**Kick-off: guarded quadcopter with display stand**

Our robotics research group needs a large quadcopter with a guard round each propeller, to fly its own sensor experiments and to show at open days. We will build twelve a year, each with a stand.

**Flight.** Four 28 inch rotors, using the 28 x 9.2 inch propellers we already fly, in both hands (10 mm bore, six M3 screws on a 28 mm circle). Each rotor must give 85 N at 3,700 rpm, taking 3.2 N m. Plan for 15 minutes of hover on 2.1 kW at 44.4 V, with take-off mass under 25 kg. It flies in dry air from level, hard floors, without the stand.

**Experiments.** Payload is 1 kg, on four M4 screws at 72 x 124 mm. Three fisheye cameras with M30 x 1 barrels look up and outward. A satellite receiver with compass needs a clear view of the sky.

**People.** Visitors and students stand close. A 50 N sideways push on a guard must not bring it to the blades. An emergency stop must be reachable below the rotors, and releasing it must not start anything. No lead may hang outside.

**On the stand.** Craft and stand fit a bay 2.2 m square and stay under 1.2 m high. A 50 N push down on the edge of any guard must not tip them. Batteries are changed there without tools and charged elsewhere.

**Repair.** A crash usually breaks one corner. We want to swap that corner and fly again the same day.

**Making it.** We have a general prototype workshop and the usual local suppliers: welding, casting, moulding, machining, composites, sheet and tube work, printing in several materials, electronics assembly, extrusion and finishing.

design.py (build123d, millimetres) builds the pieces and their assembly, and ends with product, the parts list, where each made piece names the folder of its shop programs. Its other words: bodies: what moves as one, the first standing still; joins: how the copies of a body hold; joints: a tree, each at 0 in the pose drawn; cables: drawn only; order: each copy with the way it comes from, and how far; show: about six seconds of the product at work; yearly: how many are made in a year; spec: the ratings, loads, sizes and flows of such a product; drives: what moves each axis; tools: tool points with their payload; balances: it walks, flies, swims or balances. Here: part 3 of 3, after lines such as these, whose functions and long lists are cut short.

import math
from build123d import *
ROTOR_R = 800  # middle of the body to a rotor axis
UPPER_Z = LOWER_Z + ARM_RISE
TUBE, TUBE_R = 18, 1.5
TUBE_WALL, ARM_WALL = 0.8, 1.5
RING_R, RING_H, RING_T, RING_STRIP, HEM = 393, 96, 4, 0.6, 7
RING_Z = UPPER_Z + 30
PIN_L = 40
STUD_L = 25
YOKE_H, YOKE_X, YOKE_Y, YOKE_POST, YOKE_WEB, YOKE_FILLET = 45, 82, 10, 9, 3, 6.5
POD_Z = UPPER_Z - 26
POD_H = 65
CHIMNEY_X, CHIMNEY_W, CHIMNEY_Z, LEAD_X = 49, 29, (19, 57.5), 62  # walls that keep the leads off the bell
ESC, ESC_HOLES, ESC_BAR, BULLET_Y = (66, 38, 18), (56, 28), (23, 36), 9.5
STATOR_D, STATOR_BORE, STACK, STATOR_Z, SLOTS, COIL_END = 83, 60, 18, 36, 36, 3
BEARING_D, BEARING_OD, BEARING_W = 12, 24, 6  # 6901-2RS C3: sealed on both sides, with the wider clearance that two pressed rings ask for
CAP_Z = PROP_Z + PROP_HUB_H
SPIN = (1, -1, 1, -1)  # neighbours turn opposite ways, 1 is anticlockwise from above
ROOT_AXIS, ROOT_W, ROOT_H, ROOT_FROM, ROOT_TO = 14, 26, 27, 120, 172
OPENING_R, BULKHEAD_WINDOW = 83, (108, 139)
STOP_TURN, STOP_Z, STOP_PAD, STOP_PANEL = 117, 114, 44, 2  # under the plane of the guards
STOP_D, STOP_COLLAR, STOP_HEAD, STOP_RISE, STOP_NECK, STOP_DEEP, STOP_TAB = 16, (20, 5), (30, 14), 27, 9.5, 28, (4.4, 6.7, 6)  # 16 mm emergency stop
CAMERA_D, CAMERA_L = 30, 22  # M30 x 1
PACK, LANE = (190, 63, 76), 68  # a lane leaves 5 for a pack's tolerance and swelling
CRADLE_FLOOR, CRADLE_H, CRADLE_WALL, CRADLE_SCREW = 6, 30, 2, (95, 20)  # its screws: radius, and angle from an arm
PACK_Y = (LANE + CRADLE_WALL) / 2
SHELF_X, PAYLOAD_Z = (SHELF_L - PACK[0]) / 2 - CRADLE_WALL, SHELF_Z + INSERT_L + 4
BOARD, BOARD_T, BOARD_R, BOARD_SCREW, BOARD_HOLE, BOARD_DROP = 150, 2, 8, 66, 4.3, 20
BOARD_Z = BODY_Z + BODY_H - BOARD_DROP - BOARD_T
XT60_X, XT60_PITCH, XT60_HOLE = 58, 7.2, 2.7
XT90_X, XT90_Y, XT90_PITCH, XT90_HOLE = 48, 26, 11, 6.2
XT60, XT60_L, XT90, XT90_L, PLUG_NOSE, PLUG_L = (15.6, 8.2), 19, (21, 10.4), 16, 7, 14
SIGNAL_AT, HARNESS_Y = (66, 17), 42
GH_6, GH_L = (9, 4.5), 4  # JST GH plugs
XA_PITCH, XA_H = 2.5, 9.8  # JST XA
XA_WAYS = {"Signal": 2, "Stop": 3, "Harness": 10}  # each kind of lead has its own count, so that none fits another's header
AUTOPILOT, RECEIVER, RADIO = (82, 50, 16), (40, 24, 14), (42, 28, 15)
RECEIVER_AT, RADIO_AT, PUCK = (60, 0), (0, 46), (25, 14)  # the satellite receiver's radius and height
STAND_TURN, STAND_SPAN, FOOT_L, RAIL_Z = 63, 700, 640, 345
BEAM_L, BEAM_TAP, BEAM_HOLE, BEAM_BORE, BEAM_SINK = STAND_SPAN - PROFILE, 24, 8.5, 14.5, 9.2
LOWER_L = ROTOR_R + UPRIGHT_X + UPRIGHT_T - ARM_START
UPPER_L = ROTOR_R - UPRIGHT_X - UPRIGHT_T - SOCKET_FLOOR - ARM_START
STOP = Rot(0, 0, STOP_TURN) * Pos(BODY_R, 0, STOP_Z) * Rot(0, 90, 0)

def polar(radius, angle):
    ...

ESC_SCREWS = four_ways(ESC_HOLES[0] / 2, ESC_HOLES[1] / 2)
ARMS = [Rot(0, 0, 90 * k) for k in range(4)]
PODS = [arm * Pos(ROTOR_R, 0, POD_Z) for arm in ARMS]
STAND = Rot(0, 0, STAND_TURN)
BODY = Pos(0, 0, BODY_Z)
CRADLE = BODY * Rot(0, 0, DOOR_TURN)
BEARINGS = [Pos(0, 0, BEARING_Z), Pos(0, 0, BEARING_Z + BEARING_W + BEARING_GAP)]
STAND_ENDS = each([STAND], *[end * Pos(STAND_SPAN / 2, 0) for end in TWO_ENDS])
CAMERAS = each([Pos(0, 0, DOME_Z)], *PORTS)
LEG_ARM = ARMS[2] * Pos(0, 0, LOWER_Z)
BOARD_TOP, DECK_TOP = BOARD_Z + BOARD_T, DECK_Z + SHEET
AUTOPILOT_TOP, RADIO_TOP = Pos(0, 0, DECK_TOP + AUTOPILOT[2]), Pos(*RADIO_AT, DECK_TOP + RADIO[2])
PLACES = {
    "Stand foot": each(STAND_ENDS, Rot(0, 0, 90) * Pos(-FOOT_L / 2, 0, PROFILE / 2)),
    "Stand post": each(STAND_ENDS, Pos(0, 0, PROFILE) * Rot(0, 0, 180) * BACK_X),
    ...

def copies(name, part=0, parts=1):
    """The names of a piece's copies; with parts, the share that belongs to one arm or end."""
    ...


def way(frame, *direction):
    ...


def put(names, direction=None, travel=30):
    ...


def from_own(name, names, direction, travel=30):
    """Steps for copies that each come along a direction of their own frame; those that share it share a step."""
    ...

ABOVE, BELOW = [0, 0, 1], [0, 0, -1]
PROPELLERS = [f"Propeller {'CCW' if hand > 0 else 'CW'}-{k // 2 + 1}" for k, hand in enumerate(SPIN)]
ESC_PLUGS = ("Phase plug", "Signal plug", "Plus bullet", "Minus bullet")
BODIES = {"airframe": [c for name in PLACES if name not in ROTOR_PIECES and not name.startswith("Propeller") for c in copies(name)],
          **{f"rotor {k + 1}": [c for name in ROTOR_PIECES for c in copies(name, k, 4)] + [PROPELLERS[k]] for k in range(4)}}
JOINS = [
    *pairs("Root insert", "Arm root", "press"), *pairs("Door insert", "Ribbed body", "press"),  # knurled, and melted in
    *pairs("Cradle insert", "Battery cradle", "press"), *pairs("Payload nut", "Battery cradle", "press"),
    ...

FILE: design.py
def arm_steps(k):
    """Motor, pod and truss of one arm, each built aside."""
    def of(name):
        return copies(name, k, 4)

    def screwed(name, travel=30, some=slice(None)):
        return from_own(name, of(name)[some], ABOVE, travel)

    def plugged(name, side):
        """A plug goes in through the open end of the pod's floor."""
        return {"put": of(name), "path": [way(ARMS[k], side * (PLUG_NOSE + 4), 0, 0), [0, 0, -40]]}

    def blocks(end):
        """The bolts go in from inside the channel, before the pod fills it."""
        studs = slice(4 * end, 4 * end + 4)
        return [put(of("Clamp block")[2 * end:2 * end + 2], (back, out)[end]), *screwed("Clamp stud", 40, studs), *screwed("Clamp nut", some=studs)]

    def root(j):
        return {"group": f"root {j + 1}", "steps": [put([f"Arm root-{j + 1}"]), *from_own("Root insert", copies("Root insert", j, 8), ABOVE)]}

    out, back = way(ARMS[k], 1, 0, 0), way(ARMS[k], -1, 0, 0)
    bearings = list(zip(of("Bearing outer ring"), of("Bearing inner ring")))
    motor = [put(of("Stator carrier")), put(of("Motor stator") + of("Motor windings"), BELOW), put(list(bearings[0]), BELOW), put(of("Bearing sleeve"), ABOVE),
             put(list(bearings[1]), ABOVE), put(of("Rotor shaft"), ABOVE, 50), *from_own("Key", of("Key")[:1], ABOVE, 2.5),
             {"group": f"bell {k + 1}", "steps": [put(of("Rotor bell")), put(of("Motor rotor"), ABOVE)]}, put([f"@bell {k + 1}"], BELOW, 40),
             put(of("Bell washer"), BELOW), *screwed("Bell screw, thread lock"), put(of("Pod top"), ABOVE, 90), *screwed("Carrier screw, thread lock")]
    yokes = [{"group": f"yoke {2 * k + j + 1}", "steps": [put([yoke]), *screwed("Pod bush", 15, slice(4 * j, 4 * j + 4)), *screwed("Cable bush", 15, slice(j, j + 1)),
                                                          *screwed("Clamp pillar", 70, slice(2 * j, 2 * j + 2))]} for j, yoke in enumerate(of("Yoke"))]
    pod = [put(of("Pod floor")), put(of("Speed controller"), ABOVE), *screwed("Controller screw, thread lock"),
           put(of("Pod drum"), ABOVE), *screwed("Drum bolt", 70), *screwed("Drum nut"),
           put(of("Pod standoff"), ABOVE), *screwed("Standoff screw, thread lock", some=slice(6)),
           put(of("Yoke spacer")[:4], ABOVE, 70), *[step for yoke in yokes for step in (yoke, put(["@" + yoke["group"]], ABOVE, 70))], *screwed("Yoke screw, thread lock", some=slice(4)),
           put(of("Yoke spacer")[4:], ABOVE), {"group": f"motor {k + 1}", "steps": motor}, put([f"@motor {k + 1}"], ABOVE, 60),
           *screwed("Standoff screw, thread lock", some=slice(6, None)), *screwed("Yoke screw, thread lock", some=slice(4, None)), plugged("Phase plug", 1)]
    return [{"group": f"pod {k + 1}", "steps": pod},
            {"group": f"outer upright {k + 1}", "steps": [put(of("Outer upright")), *screwed("Limit pin", 45), *screwed("Limit pin nut", 45), *blocks(0)]},
            {"group": f"inner upright {k + 1}", "steps": [
                put(of("Inner upright")), put(of("Arm socket"), back), *screwed("Socket washer", 50), *screwed("Socket bolt", 50), *screwed("Socket nut"), *blocks(1)]},
            {"group": f"lower arm {k + 1}", "steps": [put(of("Lower arm")), put(of("Arm collar"), out, 260)]},
            root(k), root(k + 4),
            {"group": f"column {k + 1}", "steps": [put([f"@root {k + 1}"]), put(of("Column"), ABOVE), put([f"@root {k + 5}"], ABOVE, 60)]},
            # The harness is drawn from the root to the pod, so that its XT60 stays in the body
            {"group": f"arm {k + 1}", "steps": [
                put([f"@pod {k + 1}"]), put([f"@inner upright {k + 1}"], back, 50), put(of("Fork"), BELOW, 120), put([f"@outer upright {k + 1}"], out, 50),
                *screwed("Clamp bolt, thread lock"), *screwed("Fork bolt"), *screwed("Fork washer", 12), *screwed("Fork nut", 12), put([f"@lower arm {k + 1}"], back, 260),
                put(of("Upper arm"), back, 60), put(of("Inner bracket"), back, 340), put([f"@column {k + 1}"], back, 60), *[plugged(name, -1) for name in ESC_PLUGS[1:]],
                *from_own("Strut", of("Strut"), (1, 0, 0), 90),
                *[put([bracket], way(PLACES["Strut"][2 * k + j], 1, 0, 0), 80) for j, bracket in enumerate(of("Outer bracket"))], put(of("Guard ring"), ABOVE, 60)]},
            put([f"@arm {k + 1}"], out, 70)]


def rotor_steps(k):
    return [*from_own("Key", copies("Key", k, 4)[1:], ABOVE, 10), put(copies("Hub adaptor", k, 4), ABOVE, 45), put([PROPELLERS[k]], ABOVE), put(copies("Hub cap", k, 4), ABOVE),
            put(copies("Hub screw, thread lock", k, 4) + copies("Shaft screw, thread lock", k, 4), ABOVE, 35)]


def all_of(name, travel=30, some=slice(None)):
    return from_own(name, copies(name)[some], ABOVE, travel)


DOORWAY = way(CRADLE, 1, 0, 0)
ORDER = [
    put(["Bulkhead-1"]), *all_of("Clinch nut"),
    {"group": "cradle", "steps": [put(["Battery cradle-1"]), *all_of("Cradle insert"), *all_of("Payload nut")]},
    put(["@cradle"], ABOVE), *all_of("Cradle screw, thread lock"),
    {"group": "shell", "steps": [
        put(["Ribbed body-1"]), *all_of("Door insert"), put(["Stop button-1", "Stop button head-1"], way(STOP, 0, 0, 1)),
        *[put([copy], way(STOP, 0, 0, -1)) for copy in ("Stop button nut-1", "Stop contacts-1")]]},
    put(["@shell"], ABOVE, 120),
    *[step for k in range(4) for step in arm_steps(k)], *all_of("Bulkhead screw, thread lock", some=slice(16)),
    {"group": "power", "steps": [
        put(["Power board-1"]), *all_of("Battery socket"), *all_of("Arm power socket"), *all_of("Signal connector"), *all_of("Stop connector"), *all_of("Harness connector"),
        *all_of("Board standoff"), put(["Bulkhead-2"], ABOVE), *all_of("Board screw, thread lock")]},
    put(["@power"], ABOVE, 60), *all_of("Bulkhead screw, thread lock", some=slice(16, None)),
    *[{"put": [copy], "path": [way(arm, PLUG_NOSE + 3, 0, 0), [0, 0, 9], way(arm, -25, 0, 0), [0, 0, 60]]} for copy, arm in zip(copies("Arm power plug"), ARMS)],
    {"group": "avionics", "steps": [
        put(["Avionics deck-1"]), put(copies("Deck mount"), BELOW), *all_of("Flight controller"), *all_of("Receiver"), *all_of("Radio")]},
    put(["@avionics"], ABOVE), *all_of("Harness plug"), *all_of("Data plug"),
    *all_of("Camera plug"),  # these and the satellite receiver's data plug hang on leads from the dome, and go in while it is held over the deck
    {"group": "dome", "steps": [put(["Dome-1"]), *all_of("Camera"), *all_of("Camera nut"),
        {"group": "cap", "steps": [put(["Dome cap-1"]), put(["Satellite receiver-1"], BELOW)]}, put(["@cap"], ABOVE), *all_of("Dome cap screw")]},
    put(["@dome"], ABOVE, 120), *all_of("Dome screw, thread lock"),
    *[step for k in range(4) for step in rotor_steps(k)],
    {"group": "top beam", "steps": [
        put(["Stand beam-2"]), *[put([nut], way(end, 1, 0, 0)) for nut, end in zip(copies("Hammer nut", 2, 3)[0::2], STAND_ENDS)],
        *[put([nut], way(end, 1, 0, 0), BEAM_L / 2) for nut, end in zip(copies("Saddle nut"), STAND_ENDS)], *all_of("Stand saddle"), *all_of("Saddle screw, thread lock")]},
    {"group": "stand", "steps": [
        put(["Stand beam-1"]), *[put([f"Stand post-{k + 1}"], way(end, 1, 0, 0)) for k, end in enumerate(STAND_ENDS)], put(copies("Hammer nut", 2, 3)[1::2], ABOVE, 60), put(["@top beam"], ABOVE, 40), *all_of("Beam screw", 55),
        put(copies("Hammer nut")[1:8:2], BELOW),
        *[step for k in range(2) for step in (
            {"group": f"foot {k + 1}", "steps": [put([f"Stand foot-{k + 1}"]), *from_own("Hammer nut", copies("Hammer nut", k, 3)[0::2], (1, 0, 0), FOOT_L / 2)]},
            put([f"@foot {k + 1}"], BELOW))],
        *from_own("Corner bracket", copies("Corner bracket"), (0.7071, 0, 0.7071)), *all_of("Corner screw, thread lock", 15, slice(8)),
        *[{"put": [copy], "path": [way(place, 0, 0, 30), way(STAND, 0, 60, 0)]}  # those under the top beam come in from the side, between the two beams
          for copy, place in list(zip(copies("Corner screw, thread lock"), PLACES["Corner screw, thread lock"]))[8:]]]},
    put(["@stand"], BELOW, 50), *all_of("Stand thumb screw"),  # the craft is lowered onto it
    {"group": "leg", "steps": [put(["Leg clamp-1"]), *from_own("Leg", ["Leg-1"], (1, 0, 0), 60), *all_of("Leg foot")]},
    put(["@leg"], way(LEG_ARM, 0, 1, 0), 50), put(["Leg clamp cap-1"], way(LEG_ARM, 0, -1, 0), 50), *all_of("Leg washer"), *all_of("Leg bolt", 40), *all_of("Leg nut"),
    # As before each flight: the packs slide in through the door, and their plugs are the main switch
    put(copies("Battery pack"), DOORWAY, 270), {"put": copies("Battery strap"), "in_place": "threaded"}, *all_of("Battery plug"),
    put(["Battery door-1"], DOORWAY, 60), *all_of("Door screw, thread lock"),  # their lock is a nylon patch
]


def cable(d, colour, frame, *points):
    """points: (x, y, z, and the way on) in the frame."""
    return {"d": d, "finish": f"{colour} rubber", "through": [["airframe", [round(v, 2) for v in (frame * Pos(*p[:3])).position], way(frame, *Vector(p[3]).normalized())] for p in points]}


def bent(radius, *corners):
    """Points along straight runs whose corners are rounded to the radius."""
    corners = [Vector(c) for c in corners]
    ways = [(b - a).normalized() for a, b in zip(corners, corners[1:])]
    points = [(corners[0], ways[0])]
    for corner, before, after in zip(corners[1:], ways, ways[1:]):
        half = math.radians(before.get_angle(after)) / 2
        lead = radius * math.tan(half)
        points += [(corner - before * lead, before), (corner + (after - before).normalized() * radius * (1 / math.cos(half) - 1), (before + after).normalized()), (corner + after * lead, after)]
    return [(*p, tuple(w)) for p, w in points + [(corners[-1], ways[-1])]]


def arm_cables(k):
    east, plug_z, yoke_x = (1, 0, 0), BOARD_TOP + XT60[1] / 2, ROTOR_R - YOKE_X
    esc_in, esc_z, lead_z = ROTOR_R - ESC[0] / 2, ESC[2] / 2, STATOR_Z + STACK + COIL_END + 2.5
    supply = [cable(4.4, colour, ARMS[k], (XT60_X - 2 + XT60_L + PLUG_L, side * XT60_PITCH / 2, plug_z, east),
                    *bent(15, *[(x, side * 2.4, UPPER_Z - 1.5) for x in (ROOT_FROM - 2, yoke_x + 15)], *[(esc_in - PLUG_L - out, side * BULLET_Y, POD_Z + esc_z) for out in (9, 0)]))
              for side, colour in ((1, "red"), (-1, "black"))]
    x, y = SIGNAL_AT
    signal = cable(2, "white", ARMS[k], *bent(7, (x, y, BOARD_TOP + XA_H), (x, y, BOARD_TOP + XA_H + 7.5), (x + 9, y, BOARD_TOP + XA_H + 7.5)),
                   *[(x, 0, UPPER_Z + 3.5, east) for x in (ROOT_FROM - 2, yoke_x + 8)], (esc_in - GH_L, 0, POD_Z + esc_z, east))
    phases = [cable(3, colour, PODS[k], *bent(12, (STATOR_D / 2 - 1.6, y, lead_z), (LEAD_X, y, lead_z), (LEAD_X, y, esc_z), (ESC[0] / 2 + PLUG_L, y, esc_z)))
              for y, colour in ((-5, "blue"), (0, "yellow"), (5, "black"))]
    return [*supply, signal, *phases]


def body_cables():
    """The leads of the cameras and the satellite receiver are long enough to lift the dome clear and unplug them."""
    def spot(frame, x=0, y=0, z=0):
        return tuple((frame * Pos(x, y, z)).position)

    def lead(d, colour, corners, z, end):
        """Along its corners, across at the height z, and straight into its plug."""
        return cable(d, colour, Location(), *bent(3.4 * d, *corners, (*corners[-1][:2], z), (*end[:2], z), end))

    def tab(side):
        x, y, length = STOP_TAB
        return [spot(BODY * STOP, side * x, side * y, -STOP_DEEP - length - out) for out in (0, 12)]

    plug_z, header_z, exit_z, over = BOARD_Z - XT90_L - PLUG_L, BOARD_TOP + XA_H, CRADLE_FLOOR + PACK[2] - 16, DECK_TOP + AUTOPILOT[2] + GH_L
    packs = [lead(6.5, colour, [spot(CRADLE, PACK[0] / 2 + out, side * PACK_Y + pole * 15, exit_z) for out in (0, 25)], plug_z - 29 + 5 * pole, (XT90_X, side * XT90_Y + pole * XT90_PITCH / 2, plug_z))
             for side in (1, -1) for pole, colour in ((1, "red"), (-1, "black"))]
    satellite, stop, radio, receiver = [spot(place, z=GH_L) for place in PLACES["Data plug"]]
    bights = ([(125, 15), (115, 55)], [(120, 112), (110, 85)], [(120, 255), (110, 290)])  # radius and angle of the corners of each camera's loop
    cameras = [cable(2.4, "black", Location(), *bent(8, spot(port, z=-CAMERA_L), spot(port, z=-CAMERA_L - 25), *[(*polar(*corner), z) for corner in bight], (*end[:2], z), end))
               for k, (port, bight, socket) in enumerate(zip(CAMERAS, bights, PLACES["Camera plug"])) for z, end in [(over + 23 + 6 * k, spot(socket, z=GH_L))]]
    rim, low = PLACES["Satellite receiver"][0].position.Z + 4, over + 24
    return [*packs, *cameras,
            lead(3.6, "grey", [(0, -HARNESS_Y, header_z)], over + 13, spot(PLACES["Harness plug"][0], z=GH_L)),
            lead(2.2, "red", tab(1), header_z + 7.5, (0, HARNESS_Y, header_z)),
            lead(2.2, "yellow", [*tab(-1), (*polar(sum(BULKHEAD_WINDOW) / 2, STOP_TURN), BOARD_Z)], over + 15, stop),
            lead(2.4, "black", [spot(RADIO_TOP, radio[0], -10)], over + 9, radio),
            lead(2.4, "black", [(RECEIVER_AT[0], 10, DECK_TOP + RECEIVER[2])], over + 9, receiver),
            cable(3, "black", Location(), *bent(10, (-PUCK[0], 0, rim), (-2 * PUCK[0], 0, rim), (-105, -35, low), (-105, 35, low), (*satellite[:2], low), satellite))]


def made(name, material, finish):
    return {name: {"folder": name.lower().replace(" ", "_"), "material": material, "finish": finish}}


def thread(male, d, pitch, start, end, x=0, y=0):
    return {"male": male, "d": d, "pitch": pitch, "from": [x, y, start], "to": [x, y, end]}


ALUMINIUM, PROFILE_ALLOY, STRIP_ALLOY, BRIGHT, DARK_STEEL = "aluminium 6061-T6", "aluminium 6063-T6", "aluminium 5052-H32", "aluminium", "blackened steel"
MOTOR = "frameless brushless outrunner motor 8318, 100 KV, 50 V, 1.5 kW, 36 slots, 42 poles, sensorless"
BEARING_UNIT = f"deep groove ball bearing 6901-2RS C3, {BEARING_D} x {BEARING_OD} x {BEARING_W}"
STOP_UNIT = "emergency stop button 16 mm, 30 mm head, twist release, 1 NO + 1 NC"
PIECES = {
    **{k: v for name in ("Strut", "Column", "Leg", "Outer upright", "Inner upright", "Pod top", "Pod floor", "Bulkhead", "Stand saddle", "Avionics deck", "Stator carrier", "Rotor bell", "Hub adaptor")
       for k, v in made(name, ALUMINIUM, "black anodised").items()},

    **{k: v for name in ("Fork", "Arm socket", "Arm collar", "Leg clamp", "Leg clamp cap", "Pod drum", "Arm root", "Ribbed body", "Battery door", "Dome", "Dome cap", "Battery cradle")
       for k, v in made(name, "PA12", "#1c1c1e plastic").items()},
    **{k: v for name in ("Stand foot", "Stand post", "Stand beam") for k, v in made(name, PROFILE_ALLOY, BRIGHT).items()},
    **made("Inner bracket", "ASA", "#f4711c plastic"), **made("Outer bracket", "ASA", "#f4711c plastic"),
    **made("Guard ring", STRIP_ALLOY, "#15151a paint"),
    **made("Clamp block", ALUMINIUM, BRIGHT), **made("Clamp pillar", ALUMINIUM, "grey anodised"), **made("Yoke", ALUMINIUM, "grey anodised"), **made("Hub cap", ALUMINIUM, "#f07818 anodised"),
    **made("Rotor shaft", "alloy steel 42CrMo4", DARK_STEEL), **made("Bearing sleeve", "alloy steel 42CrMo4", DARK_STEEL), **made("Bell washer", "alloy steel 42CrMo4", DARK_STEEL),
    **made("Power board", "FR4", "green"),
    **{name: {"bought": size} for name, size in {
        "Root insert": "INSERT M4x8", "Cradle insert": "INSERT M4x8", "Clinch nut": "CLINCH M4", "Payload nut": "INSERT M4x8", "Door insert": "INSERT M4x8", "Dome cap screw": "TAPPING 2.9x13"}.items()},
    **{name: {"bought": BEARING_UNIT, "material": "bearing steel 100Cr6", "finish": "steel", "grams": grams} for name, grams in (("Bearing outer ring", 7.5), ("Bearing inner ring", 3.5))},
    **{name: {"bought": size, "finish": "zinc steel"} for name, size in {
        "Beam screw": "ISO7380 M8x40", "Corner screw, thread lock": "ISO7380 M6x12", "Saddle screw, thread lock": "ISO7380 M6x12", "Cradle screw, thread lock": "ISO7380 M4x8",
        "Board screw, thread lock": "ISO7380 M4x8", "Dome screw, thread lock": "ISO7380 M4x12",
        "Fork bolt": "ISO7380 M4x16", "Socket nut": "ISO10511 M3", "Clamp stud": f"ISO7380 M4x{STUD_L}", "Clamp nut": "ISO10511 M4",
        "Limit pin": f"ISO7380 M5x{PIN_L}", "Limit pin nut": "ISO7040 M5", "Yoke screw, thread lock": "ISO7380 M4x20", "Drum bolt": "ISO4762 M3x35", "Drum nut": "ISO10511 M3",
        "Controller screw, thread lock": "ISO7380 M3x6", "Bell screw, thread lock": "ISO7380 M4x12", "Shaft screw, thread lock": "ISO7380 M4x20"}.items()},
    **{name: {"bought": size, "finish": DARK_STEEL} for name, size in {
        "Bulkhead screw, thread lock": "ISO7380 M4x8", "Leg bolt": "ISO4762 M3x30", "Leg nut": "ISO10511 M3",
        "Leg washer": "ISO7089 M3", "Fork washer": "ISO7089 M4", "Socket washer": "ISO7089 M3", "Fork nut": "ISO10511 M4",
        "Socket bolt": "ISO4762 M3x14", "Clamp bolt, thread lock": "ISO4762 M5x12", "Standoff screw, thread lock": "ISO7380 M3x8",
        "Carrier screw, thread lock": "ISO7380 M4x10", "Hub screw, thread lock": "ISO4762 M3x30"}.items()},
    **{name: {"bought": f"carbon fibre square tube {TUBE} x {TUBE} x {ARM_WALL}, {length} long", "material": "carbon fibre", "finish": "#1c1c1e plastic", "grams": round(0.15 * length)}
       for name, length in (("Lower arm", LOWER_L), ("Upper arm", UPPER_L))},
    **{name: {"bought": f"knurled thumb screw M4 x {length}, with collar, head 16 x 9.5", "material": "mild steel", "finish": DARK_STEEL, "grams": grams, "threads": [thread(True, 4, 0.7, 0, -length)]}
       for name, length, grams in (("Stand thumb screw", 10, 8.5), ("Door screw, thread lock", 16, 9))},
    "Propeller CCW": {"bought": "carbon propeller 28 x 9.2 inch, anticlockwise", "material": "carbon fibre", "finish": "#4a4a48 plastic", "grams": 95},
    "Propeller CW": {"bought": "carbon propeller 28 x 9.2 inch, clockwise", "material": "carbon fibre", "finish": "#4a4a48 plastic", "grams": 95},
    "Motor stator": {"bought": MOTOR, "material": "laminated silicon steel", "finish": "steel", "grams": 200},
    "Motor windings": {"bought": MOTOR, "material": "copper", "finish": "copper", "grams": 110},
    "Motor rotor": {"bought": MOTOR, "material": "steel ring with neodymium magnets", "finish": "nickel", "grams": 135},
    "Speed controller": {"bought": "brushless speed controller 12S, 60 A, opto-isolated input, with bullet and MR60 sockets", "material": "aluminium", "finish": "blue anodised", "grams": 74,
                         "threads": [thread(False, 3, 0.5, 0, 6, x, y) for x, y in ESC_SCREWS]},
    "Key": {"bought": "parallel key DIN6885 A 3 x 3 x 10, steel C45", "material": "steel C45", "finish": "bright steel", "grams": 0.66},
    "Yoke spacer": {"bought": "aluminium round spacer M4 x 10, plain, outside 8", "material": "aluminium", "finish": "black anodised", "grams": 0.97},
    "Pod standoff": {"bought": "aluminium round spacer M3 x 65, threaded, outside 5", "material": "aluminium", "finish": "grey anodised", "grams": 2.4,
                     "threads": [thread(False, 3, 0.5, 0, 10), thread(False, 3, 0.5, POD_H, POD_H - 10)]},
    "Board standoff": {"bought": "hexagon standoff M4 x 20, female-female, 7 across flats, brass", "material": "brass", "finish": "brass", "grams": 5.57,
                       "threads": [thread(False, 4, 0.7, 0, 10), thread(False, 4, 0.7, BOARD_DROP, 10)]},
    "Pod bush": {"bought": "flanged isolator bush for an 8 mm pin in a 14 mm hole, silicone, 60 Shore A", "material": "silicone", "finish": "#a8a8b4 rubber", "grams": 3},
    "Cable bush": {"bought": "nylon cable bush for a 13 mm hole, 9 long", "material": "PA6", "finish": "black plastic", "grams": 0.6},
    "Deck mount": {"bought": "hollow damper ball 17 x 19 for 9 mm holes, silicone, 1.2 N/mm", "material": "silicone", "finish": "blue rubber", "grams": 1.5, "flexible": True},
    "Leg foot": {"bought": "ribbed tube end plug for tube 18 x 18, rubber", "material": "rubber EPDM", "finish": "black rubber", "grams": 5},
    "Battery pack": {"bought": "lithium polymer battery 6S, 22.2 V, 16 Ah, with protection and thermistor, leads 320 mm", "material": "lithium polymer cells", "finish": "#30508a plastic", "grams": 1980},
    "Battery strap": {"bought": "hook and loop battery strap 20 x 700", "material": "fabric", "finish": "red", "grams": 12},
    "Battery socket": {"bought": "XT90 board socket, 90 A, 150 A peak", "material": "PA6 with brass contacts", "finish": "yellow plastic", "grams": 8},
    "Battery plug": {"bought": "XT90 anti-spark cable plug, 90 A, 150 A peak", "material": "PA6 with brass contacts", "finish": "yellow plastic", "grams": 8},
    "Arm power socket": {"bought": "XT60 angled board socket, 45 A", "material": "PA6 with brass contacts", "finish": "yellow plastic", "grams": 4},
    "Arm power plug": {"bought": "XT60 cable plug, 45 A", "material": "PA6 with brass contacts", "finish": "yellow plastic", "grams": 4},
    **{f"{name} connector": {"bought": f"JST XA header with latching plug, {ways} ways", "material": "PA6 with brass contacts", "finish": "white plastic", "grams": 0.25 * ways}
       for name, ways in XA_WAYS.items()},
    **{f"{name} plug": {"bought": f"JST GH latching cable plug, {ways} ways", "material": "PA6 with brass contacts", "finish": "white plastic", "grams": 0.05 * ways}
       for name, ways in (("Signal", 6), ("Data", 6), ("Camera", 6))},
    "Harness plug": {"bought": f"JST XA latching cable plug, {XA_WAYS['Harness']} ways", "material": "PA6 with brass contacts", "finish": "white plastic", "grams": 1.3},
    "Phase plug": {"bought": "MR60 cable plug, three poles, 60 A peak", "material": "PA6 with brass contacts", "finish": "yellow plastic", "grams": 5},
    "Plus bullet": {"bought": "sleeved bullet cable plug 4 mm, 60 A", "material": "brass", "finish": "red plastic", "grams": 1.6},
    "Minus bullet": {"bought": "sleeved bullet cable plug 3.5 mm, 45 A", "material": "brass", "finish": "black plastic", "grams": 1.2},
    "Flight controller": {"bought": "flight controller with gyroscopes, accelerometers and barometer, 5 V 3 W", "material": "PC", "finish": "#404048 plastic", "grams": 38},
    "Receiver": {"bought": "radio control receiver 2.4 GHz, 5 V 0.5 W", "material": "ABS", "finish": "black plastic", "grams": 18},
    "Radio": {"bought": "telemetry and video radio with three camera inputs, 5 V 4 W", "material": "aluminium", "finish": "grey anodised", "grams": 35},
    "Satellite receiver": {"bought": "GNSS receiver with compass, 5 V 0.5 W", "material": "ABS", "finish": "black plastic", "grams": 32},
    "Camera": {"bought": "fisheye camera for a 30 mm panel hole, 5 V 0.6 W", "material": "aluminium and glass", "finish": "#3a3a3c plastic", "grams": 25, "threads": [thread(True, CAMERA_D, 1, 0, -CAMERA_L)]},
    "Camera nut": {"bought": "panel nut M30 x 1", "material": "aluminium", "finish": BRIGHT, "grams": 4, "threads": [thread(False, CAMERA_D, 1, 0, 4)]},
    "Stop button": {"bought": STOP_UNIT, "material": "PA6", "finish": "black plastic", "grams": 5, "threads": [thread(True, STOP_D, 1, -STOP_NECK, -0.5)]},
    "Stop button head": {"bought": STOP_UNIT, "material": "PA6", "finish": "red plastic", "grams": 6},
    "Stop button nut": {"bought": STOP_UNIT, "material": "PA6", "finish": "grey plastic", "grams": 1.5, "threads": [thread(False, STOP_D, 1, -STOP_PANEL - 3.9, -STOP_PANEL)]},
    "Stop contacts": {"bought": STOP_UNIT, "material": "PA6", "finish": "grey plastic", "grams": 5},
    "Corner bracket": {"bought": "corner bracket 28 x 28 for profile 30", "material": "aluminium A380", "finish": BRIGHT, "grams": 13},
    **{name: {"bought": "hammer nut for profile 30, slot 8, M6, steel", "material": "mild steel", "finish": "zinc steel", "grams": 3.2, "threads": [thread(False, 6, 1, 1.6, -4.2)]}
       for name in ("Hammer nut", "Saddle nut")},
}
ROTOR_JOINTS = [f"rotor {k + 1}" for k in range(4)]


def spun(turns):
    return {joint: 360 * turns * hand for joint, hand in zip(ROTOR_JOINTS, SPIN)}


product = {
    "name": "Guarded quadcopter drone on its display stand",
    "yearly": 12,
    "pieces": PIECES,
    "bodies": BODIES,
    "joins": JOINS,
    "joints": [{"name": joint, "type": "hinge", "on": "airframe", "moves": joint, "at": list((pod * BEARINGS[1]).position), "axis": ABOVE} for joint, pod in zip(ROTOR_JOINTS, PODS)],
    "drives": [{"joint": joint, "by": [f"Motor stator-{k + 1}", f"Motor rotor-{k + 1}"], "rated": 2.4, "peak": 3.2, "speed": 22200} for k, joint in enumerate(ROTOR_JOINTS)],
    "tools": [{"on": "Battery cradle-1", "at": [round(v, 1) for v in (CRADLE * Pos(SHELF_X, 0, PAYLOAD_Z)).position], "payload_kg": 1}],
    "balances": True,
    # Supply
    #   Motor bus: two 6S packs in series, 44.4 V (50.4 full), 58 A in hover and 120 A at peak; 10 mm2 leads and XT90 plugs into the power board,
    #   which has the 140 A main fuse between the packs, and five MOSFETs that start the bus softly. Either plug, pulled behind the door, leaves everything dead; the packs are charged outside.
    #   Each motor: its speed controller (60 A) on the pod floor; 4 mm2 pair from an XT60 socket through the upper arm to two bullets, 30 A at peak; three phase leads round the bell to an MR60.
    #   Each controller's isolated input: a signal pair from the power board, which passes on the flight controller's four outputs.
    #   Avionics: two 5 V 3 A regulators on the power board, each with a 1 A fuse, ahead of the motor switch; the ten-way harness takes them, the current and the voltage to the flight controller.
    #   Either rail carries all the avionics alone, on 0.25 mm2 cores and JST XA contacts (3 A) at both ends.
    #   Receiver, radio, satellite receiver: 5 V and data from the flight controller, one cable each, the radio's with two contacts a pole; a fifth socket is the payload's. Cameras: 5 V and video from the radio, one cable each.
    #   Stop: the button's NC contact (red cable, on the outer pins of the board's only three-way header) feeds the gate driver of the motor switch, and cuts all four drives once it has been open for 0.1 s. Its NO contact (yellow cable)
    #   disarms the flight controller, so that releasing it starts nothing. Arming, and the kill from a distance, are the pilot's, by radio; if the link fails the craft lands.
    #   The controllers read the rotors' position from back EMF and brake them electrically, so there are no encoders or brakes.
    "cables": [*[c for k in range(4) for c in arm_cables(k)], *body_cables()],
    "order": ORDER,
    "show": [{"move": spun(1), "seconds": 1.5, "steady": True}, {"move": spun(4), "seconds": 1.5, "steady": True}, {"move": spun(13), "seconds": 3, "steady": True}],
    # As made here, with cables and payload, it takes off at 20.5 kg, hovers at 2,850 rpm on 2.6 kW for 14 minutes, and has 1.7 times its weight in thrust.
    "spec": {"grams": 20600, "volts": 44.4, "watts": 2100, "run_hours": 0.25, "rpm": 3700,
             "loads": [{"on": PROPELLERS[0], "newtons": 85, "way": ABOVE, "at": [ROTOR_R, 0, POD_Z + CAP_Z]}, {"joint": ROTOR_JOINTS[0], "newton_metres": 3.2},
                       {"on": "Guard ring-1", "newtons": 50, "way": [-1, 0, 0], "at": [ROTOR_R + RING_R, 0, RING_Z + RING_H / 2]}]},
}
